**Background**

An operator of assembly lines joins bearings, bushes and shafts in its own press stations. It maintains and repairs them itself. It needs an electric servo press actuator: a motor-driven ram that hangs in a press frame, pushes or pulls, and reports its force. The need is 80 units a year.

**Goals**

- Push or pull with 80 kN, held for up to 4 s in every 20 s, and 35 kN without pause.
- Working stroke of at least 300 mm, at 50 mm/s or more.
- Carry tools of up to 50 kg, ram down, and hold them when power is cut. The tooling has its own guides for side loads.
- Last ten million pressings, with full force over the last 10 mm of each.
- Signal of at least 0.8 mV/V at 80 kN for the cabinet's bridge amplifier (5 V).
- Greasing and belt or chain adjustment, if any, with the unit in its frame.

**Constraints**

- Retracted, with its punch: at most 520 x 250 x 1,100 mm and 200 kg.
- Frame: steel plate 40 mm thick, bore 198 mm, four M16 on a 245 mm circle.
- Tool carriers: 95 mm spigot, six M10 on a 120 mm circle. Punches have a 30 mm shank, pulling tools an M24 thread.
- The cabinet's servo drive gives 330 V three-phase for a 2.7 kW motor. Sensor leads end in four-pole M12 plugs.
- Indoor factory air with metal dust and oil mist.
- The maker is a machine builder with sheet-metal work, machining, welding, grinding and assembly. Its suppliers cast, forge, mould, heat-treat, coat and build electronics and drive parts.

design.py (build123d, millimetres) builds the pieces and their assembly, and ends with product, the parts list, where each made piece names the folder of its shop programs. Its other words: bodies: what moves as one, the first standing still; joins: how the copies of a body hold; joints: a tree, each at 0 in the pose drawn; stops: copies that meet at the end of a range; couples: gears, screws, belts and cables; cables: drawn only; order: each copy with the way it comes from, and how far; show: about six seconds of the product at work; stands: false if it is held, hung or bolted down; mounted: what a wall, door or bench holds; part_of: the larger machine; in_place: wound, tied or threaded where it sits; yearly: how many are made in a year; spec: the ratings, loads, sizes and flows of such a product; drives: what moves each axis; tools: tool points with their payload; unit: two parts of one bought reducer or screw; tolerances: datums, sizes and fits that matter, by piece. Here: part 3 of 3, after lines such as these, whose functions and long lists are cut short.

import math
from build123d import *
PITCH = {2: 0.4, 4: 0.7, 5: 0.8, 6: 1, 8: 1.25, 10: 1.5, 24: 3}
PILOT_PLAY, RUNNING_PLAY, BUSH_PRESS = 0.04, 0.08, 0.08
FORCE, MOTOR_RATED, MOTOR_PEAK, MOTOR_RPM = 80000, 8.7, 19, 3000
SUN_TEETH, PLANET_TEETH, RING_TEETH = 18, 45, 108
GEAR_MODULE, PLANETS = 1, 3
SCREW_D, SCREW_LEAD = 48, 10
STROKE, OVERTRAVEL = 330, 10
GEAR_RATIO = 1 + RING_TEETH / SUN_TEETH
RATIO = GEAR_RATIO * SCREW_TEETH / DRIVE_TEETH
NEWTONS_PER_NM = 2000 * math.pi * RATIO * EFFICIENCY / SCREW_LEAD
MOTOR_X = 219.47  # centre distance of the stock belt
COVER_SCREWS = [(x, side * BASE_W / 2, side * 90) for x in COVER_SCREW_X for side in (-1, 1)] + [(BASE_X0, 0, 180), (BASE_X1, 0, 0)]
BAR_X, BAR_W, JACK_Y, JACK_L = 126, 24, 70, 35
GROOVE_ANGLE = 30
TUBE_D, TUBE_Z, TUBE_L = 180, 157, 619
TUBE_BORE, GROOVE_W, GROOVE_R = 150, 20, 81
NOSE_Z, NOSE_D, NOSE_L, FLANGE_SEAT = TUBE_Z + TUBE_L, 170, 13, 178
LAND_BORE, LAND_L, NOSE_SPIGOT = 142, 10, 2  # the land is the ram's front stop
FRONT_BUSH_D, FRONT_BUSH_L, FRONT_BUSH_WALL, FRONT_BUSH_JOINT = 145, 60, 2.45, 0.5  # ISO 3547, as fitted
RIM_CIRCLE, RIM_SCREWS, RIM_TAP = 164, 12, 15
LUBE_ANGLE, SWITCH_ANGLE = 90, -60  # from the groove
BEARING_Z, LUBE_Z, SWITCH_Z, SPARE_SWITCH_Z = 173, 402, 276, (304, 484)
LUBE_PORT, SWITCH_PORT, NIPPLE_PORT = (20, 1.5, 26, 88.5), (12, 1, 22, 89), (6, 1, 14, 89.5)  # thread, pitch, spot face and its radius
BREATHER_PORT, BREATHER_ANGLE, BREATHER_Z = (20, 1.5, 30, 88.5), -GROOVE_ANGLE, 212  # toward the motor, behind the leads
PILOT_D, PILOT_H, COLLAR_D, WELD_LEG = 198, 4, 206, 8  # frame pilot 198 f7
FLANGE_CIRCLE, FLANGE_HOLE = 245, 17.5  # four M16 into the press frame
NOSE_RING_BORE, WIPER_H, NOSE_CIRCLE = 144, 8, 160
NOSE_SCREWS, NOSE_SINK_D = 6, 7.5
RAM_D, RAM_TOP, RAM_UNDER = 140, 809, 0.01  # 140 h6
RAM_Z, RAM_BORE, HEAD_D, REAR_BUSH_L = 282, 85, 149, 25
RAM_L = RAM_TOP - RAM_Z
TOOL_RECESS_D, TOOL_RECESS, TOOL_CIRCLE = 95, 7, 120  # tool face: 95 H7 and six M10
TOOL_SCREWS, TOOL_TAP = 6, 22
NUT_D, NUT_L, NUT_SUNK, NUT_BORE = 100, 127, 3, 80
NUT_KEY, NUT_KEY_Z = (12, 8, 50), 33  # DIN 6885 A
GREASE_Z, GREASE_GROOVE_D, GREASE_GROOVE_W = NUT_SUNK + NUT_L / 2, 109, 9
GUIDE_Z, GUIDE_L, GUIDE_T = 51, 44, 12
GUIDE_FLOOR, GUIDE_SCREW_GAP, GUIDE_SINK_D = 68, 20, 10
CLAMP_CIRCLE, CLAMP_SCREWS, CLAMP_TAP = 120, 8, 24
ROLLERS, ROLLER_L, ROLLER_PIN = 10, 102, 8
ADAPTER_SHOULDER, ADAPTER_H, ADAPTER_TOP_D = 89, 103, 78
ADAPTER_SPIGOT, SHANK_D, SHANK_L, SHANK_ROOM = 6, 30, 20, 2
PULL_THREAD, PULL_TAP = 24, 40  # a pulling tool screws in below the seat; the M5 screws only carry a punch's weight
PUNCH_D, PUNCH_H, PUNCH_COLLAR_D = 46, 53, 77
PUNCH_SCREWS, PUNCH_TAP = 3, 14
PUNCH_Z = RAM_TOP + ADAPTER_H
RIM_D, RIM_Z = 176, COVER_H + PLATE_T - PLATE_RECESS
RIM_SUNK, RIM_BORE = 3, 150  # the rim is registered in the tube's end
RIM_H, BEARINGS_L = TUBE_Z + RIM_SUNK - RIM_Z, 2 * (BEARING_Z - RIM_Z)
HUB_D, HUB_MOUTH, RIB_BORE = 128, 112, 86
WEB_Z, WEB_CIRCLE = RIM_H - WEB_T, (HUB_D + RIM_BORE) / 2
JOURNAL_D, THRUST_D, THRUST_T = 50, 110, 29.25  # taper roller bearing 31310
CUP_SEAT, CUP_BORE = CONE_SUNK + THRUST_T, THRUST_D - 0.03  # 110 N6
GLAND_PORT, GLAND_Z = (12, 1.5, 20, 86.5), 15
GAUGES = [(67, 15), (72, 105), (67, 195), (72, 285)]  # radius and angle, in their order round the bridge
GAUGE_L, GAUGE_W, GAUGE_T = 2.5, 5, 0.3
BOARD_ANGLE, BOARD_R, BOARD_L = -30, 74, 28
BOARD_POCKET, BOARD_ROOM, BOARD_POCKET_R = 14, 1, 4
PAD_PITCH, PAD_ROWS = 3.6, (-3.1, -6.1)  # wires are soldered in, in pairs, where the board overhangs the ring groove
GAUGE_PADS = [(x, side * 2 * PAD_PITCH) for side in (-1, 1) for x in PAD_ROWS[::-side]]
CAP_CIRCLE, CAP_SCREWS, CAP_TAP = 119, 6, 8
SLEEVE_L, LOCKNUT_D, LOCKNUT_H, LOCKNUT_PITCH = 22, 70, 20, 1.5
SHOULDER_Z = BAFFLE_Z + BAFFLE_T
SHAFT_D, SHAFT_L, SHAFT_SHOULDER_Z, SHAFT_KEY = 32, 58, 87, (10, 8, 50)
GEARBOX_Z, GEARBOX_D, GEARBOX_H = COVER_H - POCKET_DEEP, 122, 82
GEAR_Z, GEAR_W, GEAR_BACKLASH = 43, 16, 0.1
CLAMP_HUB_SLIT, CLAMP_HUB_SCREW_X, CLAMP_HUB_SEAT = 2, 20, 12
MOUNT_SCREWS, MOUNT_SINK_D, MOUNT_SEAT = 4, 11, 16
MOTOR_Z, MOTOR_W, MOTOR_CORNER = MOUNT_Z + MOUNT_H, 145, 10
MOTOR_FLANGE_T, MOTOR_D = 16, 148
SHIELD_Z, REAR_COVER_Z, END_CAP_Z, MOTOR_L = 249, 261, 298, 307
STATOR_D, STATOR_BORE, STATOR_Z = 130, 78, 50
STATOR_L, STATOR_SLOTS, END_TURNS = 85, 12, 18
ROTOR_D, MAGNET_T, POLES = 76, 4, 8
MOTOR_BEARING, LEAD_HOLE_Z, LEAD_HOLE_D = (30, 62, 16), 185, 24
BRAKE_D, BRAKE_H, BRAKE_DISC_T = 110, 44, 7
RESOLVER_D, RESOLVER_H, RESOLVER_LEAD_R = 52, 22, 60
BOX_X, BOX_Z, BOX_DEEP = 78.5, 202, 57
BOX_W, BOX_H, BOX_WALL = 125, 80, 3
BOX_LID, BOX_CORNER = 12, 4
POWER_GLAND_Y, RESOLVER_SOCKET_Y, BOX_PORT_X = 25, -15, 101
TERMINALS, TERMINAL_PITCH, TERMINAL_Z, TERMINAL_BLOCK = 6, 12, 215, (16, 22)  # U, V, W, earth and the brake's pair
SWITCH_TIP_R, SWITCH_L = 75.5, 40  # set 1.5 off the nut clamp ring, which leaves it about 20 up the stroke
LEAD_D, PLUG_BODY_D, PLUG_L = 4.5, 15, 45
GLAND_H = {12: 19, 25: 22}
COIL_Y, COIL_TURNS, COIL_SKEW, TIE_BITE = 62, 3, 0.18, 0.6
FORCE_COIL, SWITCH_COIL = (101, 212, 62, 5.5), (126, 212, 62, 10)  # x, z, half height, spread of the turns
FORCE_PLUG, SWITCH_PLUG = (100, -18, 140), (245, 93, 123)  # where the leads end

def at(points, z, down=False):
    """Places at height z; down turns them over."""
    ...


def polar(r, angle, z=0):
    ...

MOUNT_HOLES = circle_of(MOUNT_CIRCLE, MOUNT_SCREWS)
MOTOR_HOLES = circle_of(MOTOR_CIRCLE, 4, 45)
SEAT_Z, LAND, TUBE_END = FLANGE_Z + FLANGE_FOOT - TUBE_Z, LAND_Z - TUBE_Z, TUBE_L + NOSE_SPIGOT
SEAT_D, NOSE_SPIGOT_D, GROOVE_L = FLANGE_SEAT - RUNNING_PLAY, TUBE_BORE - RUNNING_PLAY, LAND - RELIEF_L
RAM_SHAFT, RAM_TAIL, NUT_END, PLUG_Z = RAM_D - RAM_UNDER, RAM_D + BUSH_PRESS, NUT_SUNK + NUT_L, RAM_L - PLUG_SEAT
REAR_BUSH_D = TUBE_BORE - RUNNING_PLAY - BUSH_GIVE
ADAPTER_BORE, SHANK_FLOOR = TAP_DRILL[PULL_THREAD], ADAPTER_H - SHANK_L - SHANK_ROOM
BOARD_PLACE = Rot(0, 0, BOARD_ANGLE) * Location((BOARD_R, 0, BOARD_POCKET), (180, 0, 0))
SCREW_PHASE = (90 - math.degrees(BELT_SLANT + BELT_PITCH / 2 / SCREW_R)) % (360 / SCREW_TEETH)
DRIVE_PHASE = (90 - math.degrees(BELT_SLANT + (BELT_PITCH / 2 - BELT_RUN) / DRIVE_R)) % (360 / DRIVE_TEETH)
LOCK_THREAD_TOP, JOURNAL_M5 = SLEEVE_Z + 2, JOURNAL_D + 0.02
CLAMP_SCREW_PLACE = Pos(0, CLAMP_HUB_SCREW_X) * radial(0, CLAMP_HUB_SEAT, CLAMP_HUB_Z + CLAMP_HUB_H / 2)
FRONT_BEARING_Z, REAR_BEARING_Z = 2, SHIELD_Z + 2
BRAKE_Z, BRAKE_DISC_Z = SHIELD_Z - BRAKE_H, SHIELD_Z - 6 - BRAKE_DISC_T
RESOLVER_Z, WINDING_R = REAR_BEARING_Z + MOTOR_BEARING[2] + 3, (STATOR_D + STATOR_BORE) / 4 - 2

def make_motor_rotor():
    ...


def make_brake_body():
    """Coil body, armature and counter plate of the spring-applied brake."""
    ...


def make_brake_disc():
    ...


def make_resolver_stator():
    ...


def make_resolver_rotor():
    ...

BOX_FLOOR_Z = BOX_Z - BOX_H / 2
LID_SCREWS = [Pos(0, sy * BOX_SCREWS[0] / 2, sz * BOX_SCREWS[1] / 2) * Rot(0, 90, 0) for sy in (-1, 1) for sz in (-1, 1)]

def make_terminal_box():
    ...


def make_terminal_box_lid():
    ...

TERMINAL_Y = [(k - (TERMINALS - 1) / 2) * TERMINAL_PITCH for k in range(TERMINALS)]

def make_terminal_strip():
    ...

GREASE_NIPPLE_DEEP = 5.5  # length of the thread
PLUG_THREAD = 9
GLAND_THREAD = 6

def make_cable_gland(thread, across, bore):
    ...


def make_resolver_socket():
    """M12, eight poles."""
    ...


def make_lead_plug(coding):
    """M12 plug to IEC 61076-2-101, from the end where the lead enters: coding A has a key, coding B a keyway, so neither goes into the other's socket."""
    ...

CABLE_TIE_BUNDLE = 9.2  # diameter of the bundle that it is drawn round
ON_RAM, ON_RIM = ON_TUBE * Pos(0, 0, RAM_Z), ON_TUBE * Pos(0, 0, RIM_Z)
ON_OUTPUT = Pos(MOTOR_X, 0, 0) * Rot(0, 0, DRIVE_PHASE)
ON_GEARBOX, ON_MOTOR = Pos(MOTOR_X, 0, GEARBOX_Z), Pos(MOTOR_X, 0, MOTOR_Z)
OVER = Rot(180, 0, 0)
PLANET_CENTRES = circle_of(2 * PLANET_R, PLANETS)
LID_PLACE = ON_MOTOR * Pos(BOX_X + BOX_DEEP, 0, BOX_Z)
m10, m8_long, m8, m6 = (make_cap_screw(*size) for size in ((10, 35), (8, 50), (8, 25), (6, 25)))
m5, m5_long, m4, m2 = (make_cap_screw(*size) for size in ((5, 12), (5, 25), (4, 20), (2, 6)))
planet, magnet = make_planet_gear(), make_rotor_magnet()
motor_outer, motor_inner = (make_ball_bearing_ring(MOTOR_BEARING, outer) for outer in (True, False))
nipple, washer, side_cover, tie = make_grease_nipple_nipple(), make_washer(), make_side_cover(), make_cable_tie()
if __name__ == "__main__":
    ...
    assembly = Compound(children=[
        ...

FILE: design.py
        ON_MOTOR * make_motor_rotor(),  # Motor rotor-1
        *[ON_MOTOR * Rot(0, 0, 360 * k / POLES) * magnet for k in range(POLES)],  # Rotor magnet
        *[ON_MOTOR * Pos(0, 0, z) * motor_outer for z in (FRONT_BEARING_Z, REAR_BEARING_Z)],  # Motor bearing outer ring
        *[ON_MOTOR * Pos(0, 0, z) * motor_inner for z in (FRONT_BEARING_Z, REAR_BEARING_Z)],  # Motor bearing inner ring
        ON_MOTOR * make_brake_body(),  # Brake body-1
        ON_MOTOR * make_brake_disc(),  # Brake disc-1
        ON_MOTOR * Pos(0, 0, RESOLVER_Z) * make_resolver_stator(),  # Resolver stator-1
        ON_MOTOR * Pos(0, 0, RESOLVER_Z) * make_resolver_rotor(),  # Resolver rotor-1
        ON_MOTOR * make_terminal_box(),  # Terminal box-1
        LID_PLACE * make_terminal_box_lid(),  # Terminal box lid-1
        *[LID_PLACE * Pos(-4, 0, 0) * place * m4 for place in LID_SCREWS],  # Lid screw
        ON_MOTOR * Pos(BOX_X + BOX_WALL, 0, TERMINAL_Z) * make_terminal_strip(),  # Terminal strip-1
        ON_MOTOR * Pos(BOX_PORT_X, POWER_GLAND_Y, BOX_FLOOR_Z) * OVER * make_cable_gland(25, 27, 14),  # Power gland-1
        ON_MOTOR * Pos(BOX_PORT_X, RESOLVER_SOCKET_Y, BOX_FLOOR_Z) * OVER * make_resolver_socket(),  # Resolver socket-1
        *[ON_MOTOR * place * m10 for place in at(MOTOR_HOLES, MOTOR_FLANGE_T)],  # Motor screw

        Pos(*FORCE_PLUG) * Rot(-90, 0, 0) * make_lead_plug("B"),  # Force plug-1
        Pos(*SWITCH_PLUG) * Rot(0, 90, 0) * make_lead_plug("A"),  # Lead plug-1
        *[Pos(x + COIL_SKEW * COIL_Y, COIL_Y, z) * Rot(90, 0, 0) * Rot(0, -45, 0) * tie for x, z, *_ in (FORCE_COIL, SWITCH_COIL)],  # Cable tie
    ])


# ================================================================ product
MOTOR = "brushless servo motor, flange 165, 330 V 6.4 A, 8.7 N m rated, 19 N m peak, 3000 rpm, IP65, with resolver and 24 V holding brake 16 N m"
GEARBOX = "planetary gearbox 7:1, size 120, 220 N m, output shaft 32 x 58 on taper roller bearings, clamp hub 24"
ROLLER_SCREW = "planetary roller screw 48 x 10, nut 100 x 127, 198 kN dynamic, ends machined to order"
THRUST_BEARING = "taper roller bearing 31310, 50 x 110 x 29.25"
SCREW_WHEEL = "timing pulley HTD 8M, 56 teeth, 50 mm belt, flanged, with taper bush 2517, bore 32, keyway"
DRIVE_WHEEL = "timing pulley HTD 8M, 44 teeth, 50 mm belt, flanged, with taper bush 2012, bore 32, keyway"
FILLER = "welding filler wire ISO 14341-A 3Si1, as laid"
WHITE, BLACK, BRIGHT, MOTOR_BLACK = "#e3e2d9 paint", "blackened steel", "bright steel", "#161616 paint"
STEEL, ALLOY, BRONZE, ALUMINIUM, HARD = "steel C45", "alloy steel 42CrMo4", "phosphor bronze", "aluminium 6061-T6", "bearing steel 100Cr6"


def made(name, material, finish, threads=()):
    return {name: {"folder": name.lower().replace(" ", "_"), "material": material, "finish": finish, **({"threads": threads} if threads else {})}}


def bought(unit, material, finish, grams, threads=(), **more):
    return {"bought": unit, "material": material, "finish": finish, "grams": grams, **({"threads": threads} if threads else {}), **more}


def thread(d, pitch, place, length, male=False):
    """Runs from the place down its own z axis."""
    return {"male": male, "d": d, "pitch": pitch, "from": list(place.position), "to": list((place * Pos(0, 0, -length)).position)}


def copies(name, count, first=1):
    return [f"{name}-{k}" for k in range(first, first + count)]


def put(what, way, travel):
    return {"put": [what] if isinstance(what, str) else what, "from": list(way), "travel": travel}


def outward(angle):
    return polar(1, GROOVE_ANGLE + angle)


def cable(d, finish, place, *stations):
    """Each station is a point and the cable's heading there, in the place's own coordinates."""
    return {"d": d, "finish": finish,
            "through": [["frame", list((place * Pos(*p)).position), list((place * Pos(*way)).position - place.position)] for p, way in stations]}


def coil(x, z, high, spread, way, first, last):
    """Stations on a hank that hangs in the y-z plane and is tied at its back; angles count from the tie."""
    stations = []
    for angle in range(first, last + 1, 45):
        a, twist = way * math.radians(angle), math.radians(angle / COIL_TURNS)
        tight, loose = (CABLE_TIE_BUNDLE - LEAD_D + TIE_BITE) / 2, (1 - math.cos(a)) / 2
        aside, shrink = (tight + (spread - tight) * loose) * math.cos(twist), tight * (1 + loose) * math.sin(twist)
        y, across = (COIL_Y - shrink) * math.cos(a), -way * math.sin(a)
        stations.append(((x + aside + COIL_SKEW * y, y, z + (high - shrink) * math.sin(a)), (COIL_SKEW * across, across, way * math.cos(a))))
    return stations


def into_plug(start, way):
    return [(start, way), (tuple(Vector(start) + Vector(way) * PLUG_L / 2), way)]


def in_groove(r, z, first, last):
    """Stations round the transducer's ring groove."""
    steps, way = math.ceil(abs(last - first) / 30), math.copysign(90, last - first)
    return [(polar(r, a, z), polar(1, a + way)) for a in (first + (last - first) * k / steps for k in range(steps + 1))]


def gauge_lead(start, r, angle):
    """Stations from the board to a gauge, the shorter way round the groove."""
    turn = (angle - BOARD_ANGLE + 180) % 360 - 180
    side, lane = math.copysign(1, turn), math.hypot(*start[0][:2])
    return [start, *in_groove(lane, WEB_Z - 5, BOARD_ANGLE + side * 10, BOARD_ANGLE + turn - side * 4), (polar(r, angle, WEB_Z - GAUGE_T), UP)]


UP, DOWN = (0, 0, 1), (0, 0, -1)
LEAD_START, *GAUGE_STARTS = [(tuple((BOARD_PLACE * Pos(x, y)).position), UP) for x, y in [(sum(PAD_ROWS) / 2, 0), *GAUGE_PADS]]
TERMINAL_X, TERMINAL_FOOT = BOX_X + BOX_WALL + TERMINAL_BLOCK[0] / 2, TERMINAL_Z - TERMINAL_BLOCK[1] / 2
LEAD_Y = (-7.5, -4.5, -1.5, 1.5, 4.5, 7.5)
LEAD_STARTS = [((WINDING_R, y, STATOR_Z + STATOR_L + END_TURNS), UP) for y in LEAD_Y[:3]] + [((STATOR_D / 2 - 3, LEAD_Y[3], STATOR_Z + STATOR_L), UP)]
LEAD_STARTS += [((BRAKE_D / 2 - 8, y, BRAKE_Z), DOWN) for y in LEAD_Y[4:]]
LEAD_COLOURS = ("black", "brown", "grey", "green", "red", "blue")

RAM_BODY = ["Ram-1", "Rear bush-1", "Roller nut-1", "Nut key-1", "Nut clamp ring-1", "Ram plug-1", "Circlip-1", "Grease nipple-3", "Tool adapter-1", "Punch-1",
            *copies("Guide key", 2), *copies("Guide key screw, thread lock", 4), *copies("Nut clamp screw, thread lock", CLAMP_SCREWS), *copies("Adapter screw", TOOL_SCREWS),
            *copies("Punch screw", PUNCH_SCREWS)]
ROLLER_CAGE = copies("Planet roller", ROLLERS) + copies("Roller carrier", 2)
GEARBOX_FIXED = ["Gearbox housing-1", "Ring gear-1", "Gearbox cover-1", *copies("Output bearing outer ring", 2), "Input bearing outer ring-1", "Gearbox seal-1"]
GEARBOX_OUTPUT, GEARBOX_INPUT = ["Planet carrier-1", *copies("Output bearing inner ring", 2), "Output circlip-1"], ["Sun gear-1", "Input bearing inner ring-1"]
MOTOR_FIXED = ["Motor flange-1", "Motor housing-1", "Motor end shield-1", "Motor rear cover-1", "Motor end cap-1", "Motor stator-1", "Motor winding-1",
               *copies("Motor bearing outer ring", 2), "Brake body-1", "Resolver stator-1", "Terminal box-1", "Terminal strip-1", "Power gland-1",
               "Resolver socket-1", "Terminal box lid-1"]
MOTOR_ROTOR = ["Motor rotor-1", *copies("Rotor magnet", POLES), *copies("Motor bearing inner ring", 2), "Brake disc-1", "Resolver rotor-1"]
SCREW_WHEEL_SET = ["Screw pulley-1", "Screw taper bush-1", *copies("Screw bush grub", 2)]
DRIVE_WHEEL_SET = ["Drive pulley-1", "Drive taper bush-1", *copies("Drive bush grub", 2)]
WELD_BEADS = ["Front weld bead-1", "Rear weld bead-1"]
SCREW_TURN = -360 / SCREW_LEAD  # degrees a millimetre, right-handed

product = {
    "name": "Electric servo press actuator, 80 kN",
    "yearly": 80,
    "pieces": {
        **made("Housing tube", "structural steel S355", WHITE), **made("Mounting flange", "structural steel S355", WHITE),
        **made("Nose ring", STEEL, BLACK), **made("Rear bush", BRONZE, "bronze"), **made("Guide key", BRONZE, "bronze"),
        **made("Side cover", "steel DC01", "black paint"), **made("Belt cover", "steel DC01", WHITE),
        **made("Ram", ALLOY, "ground steel"), **made("Nut clamp ring", STEEL, BLACK), **made("Ram plug", STEEL, BLACK),
        **made("Tool adapter", ALLOY, "zinc steel"), **made("Punch", "tool steel O1", BLACK),
        **made("Transducer body", ALLOY, BRIGHT), **made("Bearing cap", STEEL, BLACK), **made("Seal sleeve", "case-hardening steel 16MnCr5", "ground steel"),
        **made("Bearing spacer", STEEL, BRIGHT), **made("Grease baffle", STEEL, BRIGHT), **made("Bridge board", "FR4", "green"),
        **made("Tube plate", STEEL, BLACK), **made("Base plate", STEEL, BLACK), **made("Tension bar", STEEL, BLACK), **made("Motor adapter", ALUMINIUM, MOTOR_BLACK),

        "Front weld bead": bought(FILLER, "structural steel S355", WHITE, 145), "Rear weld bead": bought(FILLER, "structural steel S355", WHITE, 219),
        "Front bush": bought("wrapped composite bush 140 x 145 x 60", "mild steel strip with sintered bronze and PTFE lining", "tin-plated steel", 505),
        "Roller screw": bought(ROLLER_SCREW, HARD, "ground steel", 10000,
                               [thread(JOURNAL_D, LOCKNUT_PITCH, Pos(0, 0, LOCK_THREAD_TOP - SHOULDER_Z), LOCK_THREAD_TOP - SHAFT_SHOULDER_Z, True)]),
        "Roller nut": bought(ROLLER_SCREW, HARD, "grey steel", 3000),
        "Planet roller": bought(ROLLER_SCREW, HARD, "ground steel", 147),
        "Roller carrier": bought(ROLLER_SCREW, "brass", "brass", 130),
        "Thrust bearing cup": bought(THRUST_BEARING, HARD, "ground steel", 480),
        "Thrust bearing cone": bought(THRUST_BEARING, HARD, "ground steel", 700),
        "Locknut": bought("precision locknut M50 x 1.5, 70 x 20, self-locking", ALLOY, BLACK, 280,
                          [thread(JOURNAL_D, LOCKNUT_PITCH, Pos(0, 0, LOCKNUT_H), LOCKNUT_H)]),
        "Shaft seal": bought("rotary shaft seal 60 x 80 x 8, type A, nbr", "rubber", "black rubber", 38),
        "Wiper": bought("rod wiper seal 140 x 150 x 8, metal-cased, nbr", "rubber", "black rubber", 45),
        "Circlip": bought("bore circlip DIN 472 90 x 3, groove 93.5 x 3.15", "spring steel", BLACK, 36, flexible=True),
        "Timing belt": bought("timing belt HTD 8M, 8 mm pitch, 50 wide, endless, 840 long, 105 teeth, carbon cords", "rubber", "black rubber", 230, flexible=True),
        "Screw pulley": bought(SCREW_WHEEL, "cast iron", BLACK, 3440), "Screw taper bush": bought(SCREW_WHEEL, "cast iron", BLACK, 1400),
        "Screw bush grub": bought(SCREW_WHEEL, ALLOY, BLACK, 22),
        "Drive pulley": bought(DRIVE_WHEEL, STEEL, BLACK, 1950), "Drive taper bush": bought(DRIVE_WHEEL, "cast iron", BLACK, 600),
        "Drive bush grub": bought(DRIVE_WHEEL, ALLOY, BLACK, 15),
        "Nut key": bought("parallel key DIN6885 A 12 x 8 x 50, steel C45", STEEL, BRIGHT, 36),
        "Shaft key": bought("parallel key DIN6885 A 10 x 8 x 50, steel C45", STEEL, BRIGHT, 30),

        "Gearbox housing": bought(GEARBOX, "ductile iron", MOTOR_BLACK, 2450),
        "Ring gear": bought(GEARBOX, ALLOY, MOTOR_BLACK, 580),
        "Gearbox cover": bought(GEARBOX, "ductile iron", MOTOR_BLACK, 1010, [thread(6, PITCH[6], place, 11) for place in at(MOUNT_HOLES, GEARBOX_H)]),
        "Planet carrier": bought(GEARBOX, ALLOY, BRIGHT, 1530),
        "Planet gear": bought(GEARBOX, "case-hardening steel 16MnCr5", "ground steel", 170),
        "Sun gear": bought(GEARBOX, "case-hardening steel 16MnCr5", "ground steel", 410,
                           [thread(6, PITCH[6], CLAMP_SCREW_PLACE * Pos(0, 0, -CLAMP_HUB_SEAT - CLAMP_HUB_SLIT / 2), 18)]),
        "Output bearing outer ring": bought(GEARBOX, HARD, "ground steel", 139), "Output bearing inner ring": bought(GEARBOX, HARD, "ground steel", 281),
        "Input bearing outer ring": bought(GEARBOX, HARD, "ground steel", 105), "Input bearing inner ring": bought(GEARBOX, HARD, "ground steel", 50),
        "Gearbox seal": bought(GEARBOX, "rubber", "black rubber", 40), "Output circlip": bought(GEARBOX, "spring steel", BLACK, 8),

        "Motor flange": bought(MOTOR, "aluminium", MOTOR_BLACK, 1000), "Motor housing": bought(MOTOR, "aluminium", MOTOR_BLACK, 2900),
        "Motor end shield": bought(MOTOR, "aluminium", MOTOR_BLACK, 560), "Motor rear cover": bought(MOTOR, "aluminium", MOTOR_BLACK, 430),
        "Motor end cap": bought(MOTOR, "aluminium", MOTOR_BLACK, 195),
        "Motor stator": bought(MOTOR, "electrical steel M270-35A", "grey steel", 3500), "Motor winding": bought(MOTOR, "copper", "copper", 1700),
        "Motor rotor": bought(MOTOR, STEEL, BRIGHT, 3900), "Rotor magnet": bought(MOTOR, "neodymium", "nickel", 61),
        "Motor bearing outer ring": bought(MOTOR, HARD, "ground steel", 140), "Motor bearing inner ring": bought(MOTOR, HARD, "ground steel", 60),
        "Brake body": bought(MOTOR, "mild steel S235", "zinc steel", 1700),
        "Brake disc": bought(MOTOR, "steel hub, aluminium disc with linings", "dark grey plastic", 230),
        "Resolver stator": bought(MOTOR, "electrical steel M270-35A", "grey steel", 170), "Resolver rotor": bought(MOTOR, "electrical steel M270-35A", "copper", 85),
        "Terminal box": bought(MOTOR, "aluminium", "#2a2a2e paint", 235,
                               [thread(4, PITCH[4], Pos(BOX_X + BOX_DEEP - BOX_LID, 0, BOX_Z) * place, 14) for place in LID_SCREWS]),
        "Terminal box lid": bought(MOTOR, "aluminium", "#2a2a2e paint", 110),
        "Terminal strip": bought(MOTOR, "PA6", "grey plastic", 50), "Power gland": bought(MOTOR, "PA6", "black plastic", 20),
        "Resolver socket": bought(MOTOR, "brass", "black plastic", 15),

        "Reference switch": bought("inductive proximity switch M12 x 1, flush, range 4 mm, 24 V, PNP, with lead", "brass", "nickel", 25,
                                   [thread(*SWITCH_PORT[:2], Pos(0, 0, SWITCH_L - 6), SWITCH_L - 6, True)]),
        "Strain gauge": bought("foil strain gauge sensor 1000 ohm, grid 1.5 x 3, carrier trimmed to 2.5 x 5", "polyimide", "orange plastic", 0.02),
        "Potting": bought("soft potting resin, two-part silicone, 30 Shore A", "silicone", "dark grey plastic", 135),
        "Transducer gland": bought("brass cable gland M12 x 1.5, cable 3 to 6.5 mm, IP68", "brass", "nickel", 15,
                                   [thread(*GLAND_PORT[:2], Pos(), GLAND_THREAD, True)]),
        "Lead plug": bought("moulded cable plug M12 A, 4 pins, shielded, straight, 250 V, 4 A", "TPU", "black plastic", 14),
        "Force plug": bought("moulded cable plug M12 B, 4 pins, shielded, straight, 250 V, 4 A", "TPU", "black plastic", 14),
        "Cable tie": bought("cable tie 3.6 x 120, nylon, 180 N", "PA6", "white plastic", 0.6),
        "Grease nipple": bought("grease nipple M6, DIN 71412 A, straight", "zinc steel", "zinc steel", 3.1,
                                [thread(*NIPPLE_PORT[:2], Pos(), GREASE_NIPPLE_DEEP, True)]),
        "Breather": bought("breather vent plug M20 x 1.5, flat, with sintered bronze filter 40 um", "brass", "nickel", 35,
                           [thread(*BREATHER_PORT[:2], Pos(), PLUG_THREAD, True)]),
        "Access plug": bought("ribbed push-in plug for an 11 mm hole, with pull stem", "LDPE", "black plastic", 0.5),
        "Lube port plug": bought("blanking screw plug M20 x 1.5, slotted", "PA6", "#f0cf1c plastic", 5, [thread(*LUBE_PORT[:2], Pos(), PLUG_THREAD, True)]),
        "Switch port plug": bought("blanking screw plug M12 x 1, slotted", "PA6", "#f0d82a plastic", 2.5, [thread(*SWITCH_PORT[:2], Pos(), PLUG_THREAD, True)]),

        **{name: {"bought": size, "finish": finish} for size, finish, names in (
            ("ISO4762 M10x35", BLACK, ("Nut clamp screw, thread lock", "Plate screw")), ("ISO4762 M10x35", "zinc steel", ("Adapter screw", "Motor screw")),
            ("ISO4762 M8x50", BLACK, ("Rim screw",)), ("ISO4762 M8x25", BLACK, ("Gearbox screw",)), ("ISO4762 M8x35", "zinc steel", ("Jack screw",)),
            ("ISO4762 M6x25", BLACK, ("Motor adapter screw", "Hub clamp screw")),
            ("ISO4762 M5x12", BLACK, ("Guide key screw, thread lock", "Bearing cap screw, thread lock")), ("ISO4762 M5x25", "zinc steel", ("Punch screw",)),
            ("ISO4762 M4x20", BLACK, ("Nose screw", "Lid screw")), ("ISO4762 M2x6", "zinc steel", ("Board screw",)),
            ("ISO7380 M5x12", BLACK, ("Cover screw",)), ("ISO7380 M4x8", BLACK, ("Side cover screw",)),
            ("ISO7089 M10", BLACK, ("Plate washer",)), ("ISO4035 M8", BLACK, ("Jack nut",)), ("ISO4035 M12x1", "nickel", ("Switch nut",))) for name in names},
    },
    "bodies": {
        "frame": ["Housing tube-1"],
        "ram": RAM_BODY,
        "roller cage": ROLLER_CAGE,
        "screw": ["Roller screw-1", *copies("Thrust bearing cone", 2), "Grease baffle-1", "Bearing spacer-1", "Seal sleeve-1", "Locknut-1", "Shaft key-1", *SCREW_WHEEL_SET],
        "gearbox output": [*GEARBOX_OUTPUT, "Shaft key-2", *DRIVE_WHEEL_SET],
        **{f"planet {k}": [name] for k, name in enumerate(copies("Planet gear", PLANETS), 1)},
        "rotor": [*MOTOR_ROTOR, *GEARBOX_INPUT, "Hub clamp screw-1"],
    },
    "joins": [
        ["Mounting flange-1", "Housing tube-1", "weld"],  # MAG, a fillet all round on each side, 8 x 8 in front and 8 x 12 behind; stress-relieved afterwards
        *[[bead, "Mounting flange-1", "weld"] for bead in WELD_BEADS],
        ["Front bush-1", "Housing tube-1", "press"], ["Rear bush-1", "Ram-1", "press"], ["Wiper-1", "Nose ring-1", "press"], ["Circlip-1", "Ram-1", "snap"],
        *[[f"Thrust bearing cup-{k}", "Transducer body-1", "press"] for k in (1, 2)], *[[f"Thrust bearing cone-{k}", "Roller screw-1", "press"] for k in (1, 2)],
        ["Shaft seal-1", "Bearing cap-1", "press"], *[[name, "Transducer body-1", "glue"] for name in [*copies("Strain gauge", 4), "Potting-1"]],
        ["Sun gear-1", "Motor rotor-1", "clamp"], ["Access plug-1", "Motor adapter-1", "press"],
        ["Screw taper bush-1", "Roller screw-1", "clamp"], ["Drive taper bush-1", "Planet carrier-1", "clamp"],
    ],

    "joints": [
        {"name": "ram", "type": "slide", "on": "frame", "moves": "ram", "at": [0, 0, NOSE_Z], "axis": UP, "range": [-OVERTRAVEL, STROKE + OVERTRAVEL]},
        {"name": "screw", "type": "hinge", "on": "frame", "moves": "screw", "at": [0, 0, BEARING_Z], "axis": UP},
        {"name": "roller cage", "type": "hinge", "on": "ram", "moves": "roller cage", "at": [0, 0, RAM_Z + GREASE_Z], "axis": UP},
        {"name": "gearbox output", "type": "hinge", "on": "frame", "moves": "gearbox output", "at": [MOTOR_X, 0, GEARBOX_Z], "axis": UP},
        *[{"name": f"planet {k + 1}", "type": "hinge", "on": "gearbox output", "moves": f"planet {k + 1}", "axis": UP,
           "at": list((ON_OUTPUT * Pos(x, y, GEARBOX_Z + GEAR_Z)).position)} for k, (x, y) in enumerate(PLANET_CENTRES)],
        {"name": "rotor", "type": "hinge", "on": "frame", "moves": "rotor", "at": [MOTOR_X, 0, MOTOR_Z], "axis": UP},
    ],
    # The controller keeps the ram to its working stroke. Both hard stops are steel on steel: 75 MPa in front and 50 behind at the drive's peak force.
    "stops": [{"joint": "ram", "at": -OVERTRAVEL, "between": ["Nut clamp ring-1", "Transducer body-1"]},
              {"joint": "ram", "at": STROKE + OVERTRAVEL, "between": ["Ram-1", "Housing tube-1"]}],
    "couples": [
        {"follows": "screw", "drive": "ram", "ratio": SCREW_TURN, "between": ["Roller screw-1", "Roller nut-1"], "unit": True},
        {"follows": "roller cage", "drive": "screw", "ratio": SCREW_D / (SCREW_D + NUT_BORE), "between": ["Planet roller-1", "Roller screw-1"], "unit": True},
        {"follows": "gearbox output", "drive": "screw", "between": ["Drive pulley-1", "Screw pulley-1"], "belt": "Timing belt-1"},
        *[{"follows": f"planet {k}", "drive": "gearbox output", "ratio": -RING_TEETH / PLANET_TEETH,
           "between": [f"Planet gear-{k}", "Planet carrier-1"], "unit": True} for k in (1, 2, 3)],
        {"follows": "rotor", "drive": "gearbox output", "ratio": GEAR_RATIO, "between": ["Sun gear-1", "Planet carrier-1"], "unit": True},
    ],
    # The rated 80 kN is a pressing of some seconds, at 17.8 N m; "rated" is what the motor gives without pause.
    "drives": [{"joint": "ram", "by": ["Motor stator-1", "Motor rotor-1"], "rated": int(MOTOR_RATED * NEWTONS_PER_NM), "peak": int(MOTOR_PEAK * NEWTONS_PER_NM),
                "speed": int(MOTOR_RPM / 60 / RATIO * SCREW_LEAD), "brake": True}],
    "tools": [{"on": "Punch-1", "at": [0, 0, PUNCH_Z + PUNCH_H], "payload_kg": 50}],
    # Supplies, all from the control cabinet, which fuses each of them, and whose two-channel stop relay cuts the drive's torque and the brake's 24 V:
    #   330 V three-phase, 6.4 A rated and 14 A peak, from the servo drive: power gland, terminal strip, 1.5 mm2 leads to the winding, earth to the stator
    #   24 V, 1.2 A, from the drive's brake output: the same gland and strip, two leads to the brake coil
    #   7 V, 10 kHz, 50 mA, from the drive's resolver input: M12 socket, six-core lead to the resolver
    #   24 V, 15 mA, to a digital input of the drive: A-coded M12 plug (1 +24 V, 3 0 V, 4 signal) and coiled lead of the reference switch
    #   5 V, 5 mA, from the gauge amplifier: B-coded M12 plug (1 +5 V, 3 0 V, 2 and 4 signal, shield on the shell), coiled shielded lead,
    #     gland, bridge board, a soldered pair to each gauge; 0.9 mV/V come back
    # The earth comes with the cabinet's motor cable to the terminal strip; the press frame's own earth strap goes to the M8 in the flange.
    # The cabinet's cables are left out, and each pair or multi-core lead is drawn as one cable
    "cables": [
        cable(LEAD_D, "#d9d2a4 plastic", Pos(), (polar(SWITCH_TIP_R + SWITCH_L, GROOVE_ANGLE + SWITCH_ANGLE, SWITCH_Z), outward(SWITCH_ANGLE)),
              ((SWITCH_COIL[0] - 4, -COIL_Y + 12, SWITCH_Z - 2), (0.3, 1, 0)), *coil(*SWITCH_COIL, -1, -90, 360 * COIL_TURNS - 360),
              ((BAR_X + 28, SWITCH_PLUG[1] - 8, RIM_Z + 32), (1, 0.5, -1)), *into_plug(SWITCH_PLUG, (1, 0, 0))),
        cable(LEAD_D, "#cfc78f plastic", Pos(), (polar(GLAND_PORT[3] - GLAND_THREAD, GROOVE_ANGLE, RIM_Z + GLAND_Z), outward(0)),
              (polar(GLAND_PORT[3] + GLAND_H[12], GROOVE_ANGLE, RIM_Z + GLAND_Z), outward(0)), ((FORCE_COIL[0] + 12, COIL_Y + 2, RIM_Z + GLAND_Z + 22), UP),
              *coil(*FORCE_COIL, 1, 0, 360 * COIL_TURNS - 180), ((FORCE_COIL[0] - 8, -COIL_Y + 4, FORCE_PLUG[2] + 30), (0, 0.4, -1)),
              *into_plug(FORCE_PLUG, (0, 1, 0))),
        cable(1.6, "grey plastic", ON_RIM, LEAD_START, *in_groove(HUB_D / 2 + 2, BOARD_POCKET + 4, BOARD_ANGLE + 6, BOARD_ANGLE + 20),
              (polar(WEB_CIRCLE / 2, 0, GLAND_Z), (1, 0, 0)), (polar(GLAND_PORT[3] - GLAND_THREAD, 0, GLAND_Z), (1, 0, 0))),
        *[cable(0.9, "red plastic", ON_RIM, *gauge_lead(start, r, angle)) for start, (r, angle) in zip(GAUGE_STARTS, GAUGES)],
        *[cable(2.6, f"{colour} plastic", ON_MOTOR, start, ((BOX_X - 6, y, LEAD_HOLE_Z - 3), (1, 0, 0)),
                ((BOX_X + BOX_WALL + 2, y, LEAD_HOLE_Z - 3), (1, 0, 0)), ((TERMINAL_X, end, TERMINAL_FOOT), UP))
          for start, y, end, colour in zip(LEAD_STARTS, LEAD_Y, TERMINAL_Y, LEAD_COLOURS)],
        cable(3.5, "grey plastic", ON_MOTOR, ((RESOLVER_D / 2, 0, RESOLVER_Z + RESOLVER_H / 2), (1, 0, 0)), ((RESOLVER_LEAD_R, 0, REAR_COVER_Z + 6), DOWN),
              ((RESOLVER_LEAD_R, 0, BRAKE_Z), DOWN), ((BOX_X - 4, 0, LEAD_HOLE_Z + 5), (1, 0, 0)), ((BOX_X + BOX_WALL + 4, 0, LEAD_HOLE_Z + 5), (1, 0, 0)),
              ((BOX_PORT_X, RESOLVER_SOCKET_Y, BOX_FLOOR_Z + GLAND_THREAD), DOWN)),
    ],
    "order": [
        put("Housing tube-1", UP, 0), put("Mounting flange-1", UP, 90), {"put": WELD_BEADS, "in_place": "poured"},  # laid molten, by the torch
        put("Front bush-1", UP, 70),
        {"group": "transducer", "steps": [
            put("Transducer body-1", UP, 0), put("Thrust bearing cup-1", DOWN, 40), put("Thrust bearing cup-2", UP, 70),
            put(copies("Strain gauge", 4), DOWN, 30), put("Bridge board-1", DOWN, 20), put(copies("Board screw", 2), DOWN, 25),
            put("Transducer gland-1", outward(0), 10), {"put": ["Potting-1"], "in_place": "poured"}, put("Grease nipple-4", outward(LUBE_ANGLE), 10)]},
        {"group": "cartridge", "steps": [
            put("Ram-1", UP, 0), put("Rear bush-1", DOWN, 30), put("Grease nipple-3", outward(LUBE_ANGLE), 20),
            *[step for k, angle in enumerate((0, 180)) for step in (put(f"Guide key-{k + 1}", outward(angle), 15),
                                                                    put(copies("Guide key screw, thread lock", 2, 2 * k + 1), outward(angle), 20))],
            {"group": "spindle", "steps": [put(["Roller screw-1", "Roller nut-1", *ROLLER_CAGE], UP, 0), put("Nut key-1", outward(0), 10)]},
            put("@spindle", DOWN, 490),
            put("Nut clamp ring-1", DOWN, 260), put(copies("Nut clamp screw, thread lock", CLAMP_SCREWS), DOWN, 40),
            # Each cone is warmed to 100 C and pushed home by its own ring; the locknut clamps both on the spacer, which sets their preload.
            put("Grease baffle-1", DOWN, 190), put("Thrust bearing cone-2", DOWN, 190), put("@transducer", DOWN, 220), put("Bearing spacer-1", DOWN, 160),
            put("Thrust bearing cone-1", DOWN, 135), put("Seal sleeve-1", DOWN, 110),
            {"group": "cap", "steps": [put("Bearing cap-1", UP, 0), put("Shaft seal-1", UP, 20)]}, put("@cap", DOWN, 105),
            put(copies("Bearing cap screw, thread lock", CAP_SCREWS), DOWN, 20), put("Locknut-1", DOWN, 90)]},
        put("@cartridge", DOWN, 660),
        {"group": "nose", "steps": [put("Nose ring-1", UP, 0), put("Wiper-1", DOWN, 20)]}, put("@nose", UP, 40), put(copies("Nose screw", NOSE_SCREWS), UP, 30),
        put("Tube plate-1", DOWN, 110), put(copies("Rim screw", RIM_SCREWS), DOWN, 65),
        {"group": "drive", "steps": [
            put("Base plate-1", UP, 0), put("Tension bar-1", UP, 10), put(copies("Plate screw", 2, 5), UP, 40),
            put([*GEARBOX_FIXED, *GEARBOX_OUTPUT, *GEARBOX_INPUT, *copies("Planet gear", PLANETS)], UP, 90), put(copies("Gearbox screw", 4), UP, 35),
            put("Hub clamp screw-1", (1, 0, 0), 40), put("Motor adapter-1", UP, 25), put(copies("Motor adapter screw", MOUNT_SCREWS), UP, 50),
            put(MOTOR_FIXED + MOTOR_ROTOR, UP, 55), put(copies("Motor screw", 4), UP, 40),  # then the hub's screw is tightened through the adapter
            put("Access plug-1", (1, 0, 0), 30), put(copies("Lid screw", 4), (1, 0, 0), 30)]},
        {"put": ["@drive"], "path": [[0, 0, -90], [250, 0, 0]]},
        *[{"put": copies(name, 2, first), "path": [[0, 0, 40], [0, way, 0]]} for name in ("Plate washer", "Plate screw") for first, way in ((1, 60), (3, -60))],
        *[step for k in (1, 2) for step in ({"group": f"jack {k}", "steps": [put(f"Jack screw-{k}", UP, 0), put(f"Jack nut-{k}", (-1, 0, 0), 35)]},
                                            put(f"@jack {k}", (1, 0, 0), 32))],
        put("Shaft key-1", polar(1, SCREW_PHASE), 10), put("Shaft key-2", polar(1, DRIVE_PHASE), 10),
        # The belt is looped over both flanged pulleys on the bench, and the three go onto the shafts together.
        {"group": "belt drive", "steps": [put("Timing belt-1", UP, 0), put(SCREW_WHEEL_SET, DOWN, 60), put(DRIVE_WHEEL_SET, DOWN, 60)]},
        put("@belt drive", DOWN, 65),
        put("Belt cover-1", DOWN, 120), *[put(f"Cover screw-{k}", polar(1, angle), 15) for k, (_, _, angle) in enumerate(COVER_SCREWS, 1)],
        put("Reference switch-1", outward(SWITCH_ANGLE), 20), put("Switch nut-1", outward(SWITCH_ANGLE), 30),
        put(copies("Switch port plug", 2), outward(SWITCH_ANGLE), 15), put("Breather-1", outward(BREATHER_ANGLE), 15),
        put(copies("Lube port plug", 2), outward(LUBE_ANGLE), 15), put("Grease nipple-1", outward(0), 10), put("Grease nipple-2", outward(180), 10),
        put(copies("Side cover", 2), outward(0), 10), put(copies("Side cover screw", 4), outward(0), 12),
        put(["Force plug-1", "Lead plug-1"], UP, 20), {"put": copies("Cable tie", 2), "in_place": "tied"},
        put("Ram plug-1", UP, 30), put("Circlip-1", UP, 25),
        put("Tool adapter-1", UP, 15), put(copies("Adapter screw", TOOL_SCREWS), UP, 40), put("Punch-1", UP, 25), put(copies("Punch screw", PUNCH_SCREWS), UP, 30),
    ],
    "show": [{"move": {"ram": 180}, "seconds": 3.3}, {"move": {"ram": 190}, "seconds": 0.8}, {"move": {"ram": 0}, "seconds": 3.5}],
    # The ram runs with 0.07 to 0.24 of play in the front bush, and its rear bush, grown by the press fit, with 0.04 to 0.14 in the tube.
    "tolerances": {
        "Ram": {"general": "ISO 2768-mK", "datums": [[RAM_D / 2 - 3, 0, RAM_L], [0, RAM_SHAFT / 2, RAM_L / 2]],
                "features": [{"at": [0, 0, RAM_L - TOOL_RECESS / 2], "d": TOOL_RECESS_D, "size": "H7", "position": 0.03},
                             {"at": [0, 0, NUT_KEY_Z], "d": NUT_D, "size": "H7", "position": 0.03},
                             {"at": [0, RAM_SHAFT / 2, RAM_L / 2], "size": [RAM_UNDER - 0.025, RAM_UNDER], "ra": 0.4},
                             {"at": [0, RAM_TAIL / 2, REAR_BUSH_L / 2], "size": "js6", "position": 0.03},
                             {"at": [0, (NUT_D + RAM_BORE) / 4, NUT_END], "place": 0.1}, {"at": [0, (NUT_D + CLAMP_CIRCLE) / 4, 0], "place": 0.1},
                             *[{"at": [way * (GUIDE_FLOOR + 3), side * GROOVE_W / 2, GUIDE_Z], "place": 0.02} for way in (-1, 1) for side in (-1, 1)]]},
        "Housing tube": {"general": "ISO 2768-mK", "datums": [[0, RIM_CIRCLE / 2, RIM_SUNK], [0, TUBE_BORE / 2, LAND / 2]],
                         "features": [{"at": [0, TUBE_BORE / 2, LAND / 2], "size": "H7", "ra": 0.4},
                                      {"at": [0, RIM_D / 2, RIM_SUNK / 2], "size": "H7", "position": 0.03},
                                      {"at": [0, FRONT_BUSH_D / 2, TUBE_END - FRONT_BUSH_L / 2], "size": "H7", "position": 0.03},
                                      {"at": [0, NOSE_SPIGOT_D / 2, TUBE_L + NOSE_SPIGOT / 2], "size": "js7"}, {"at": [0, -TUBE_D / 2, LAND / 2], "size": "js13"},
                                      *[{"at": [way * (GROOVE_R - 3), side * GROOVE_W / 2, LAND / 2], "place": 0.02} for way in (-1, 1) for side in (-1, 1)]]},
        "Guide key": {"general": "ISO 2768-mK", "features": [{"at": [0, side * (GROOVE_W - RUNNING_PLAY) / 2, GUIDE_T / 2], "place": 0.015} for side in (-1, 1)]},
        "Transducer body": {"general": "ISO 2768-mK", "datums": [[0, -RIM_CIRCLE / 2, RIM_H], [0, -CUP_BORE / 2, CUP_SEAT / 2]],
                            "features": [*[{"at": [0, -CUP_BORE / 2, z], "size": [-0.008, 0.014], "position": 0.02, "ra": 0.8} for z in (CUP_SEAT / 2, BEARINGS_L - CUP_SEAT / 2)],
                                         {"at": [0, -(RIM_D - RUNNING_PLAY) / 2, RIM_H / 2], "size": "js6", "position": 0.02},
                                         {"at": [0, -WEB_CIRCLE / 2, WEB_Z], "place": 0.05, "ra": 0.8},
                                         {"at": [0, -HUB_D / 2, WEB_Z / 2], "size": "js11"}, {"at": [0, -RIM_BORE / 2, WEB_Z / 2], "size": "JS11"}]},
        "Rear bush": {"general": "ISO 2768-mK", "datums": [[0, (RAM_D + REAR_BUSH_D) / 4, REAR_BUSH_L], [0, RAM_D / 2, REAR_BUSH_L / 2]],
                      "features": [{"at": [0, RAM_D / 2, REAR_BUSH_L / 2], "size": "H6"}, {"at": [0, REAR_BUSH_D / 2, REAR_BUSH_L / 2], "size": "js6", "position": 0.02}]},
        "Nose ring": {"general": "ISO 2768-mK", "features": [{"at": [0, TUBE_BORE / 2, WIPER_H / 2], "size": "H8"}]},
        "Tool adapter": {"general": "ISO 2768-mK", "features": [{"at": [0, (TOOL_RECESS_D - PILOT_PLAY) / 2, -ADAPTER_SPIGOT / 2], "size": "js7"},
                                                                {"at": [0, SHANK_D / 2, ADAPTER_H - SHANK_L / 2], "size": "H7"}]},
        "Mounting flange": {"general": "ISO 2768-mK", "features": [{"at": [*polar((PILOT_D - RUNNING_PLAY) / 2, 45, PILOT_H / 2)], "size": "js6"}]},
    },
    "stands": False, "mounted": ["Mounting flange-1"], "part_of": "press station",
    "spec": {"grams": 175100, "size": [463, 221, PUNCH_Z + PUNCH_H], "volts": 330, "watts": 2700,
             "loads": [{"on": "Punch-1", "newtons": FORCE, "way": DOWN, "at": [0, 0, PUNCH_Z + PUNCH_H]},
                       {"on": "Tool adapter-1", "newtons": FORCE, "way": UP, "at": [0, 0, RAM_TOP + SHANK_FLOOR - PULL_TAP / 2]}],
             "mates": [["Mounting flange-1", f"PCD {FLANGE_CIRCLE}"], ["Ram-1", f"PCD {TOOL_CIRCLE}"], ["Tool adapter-1", f"M{PULL_THREAD}"]]},
}
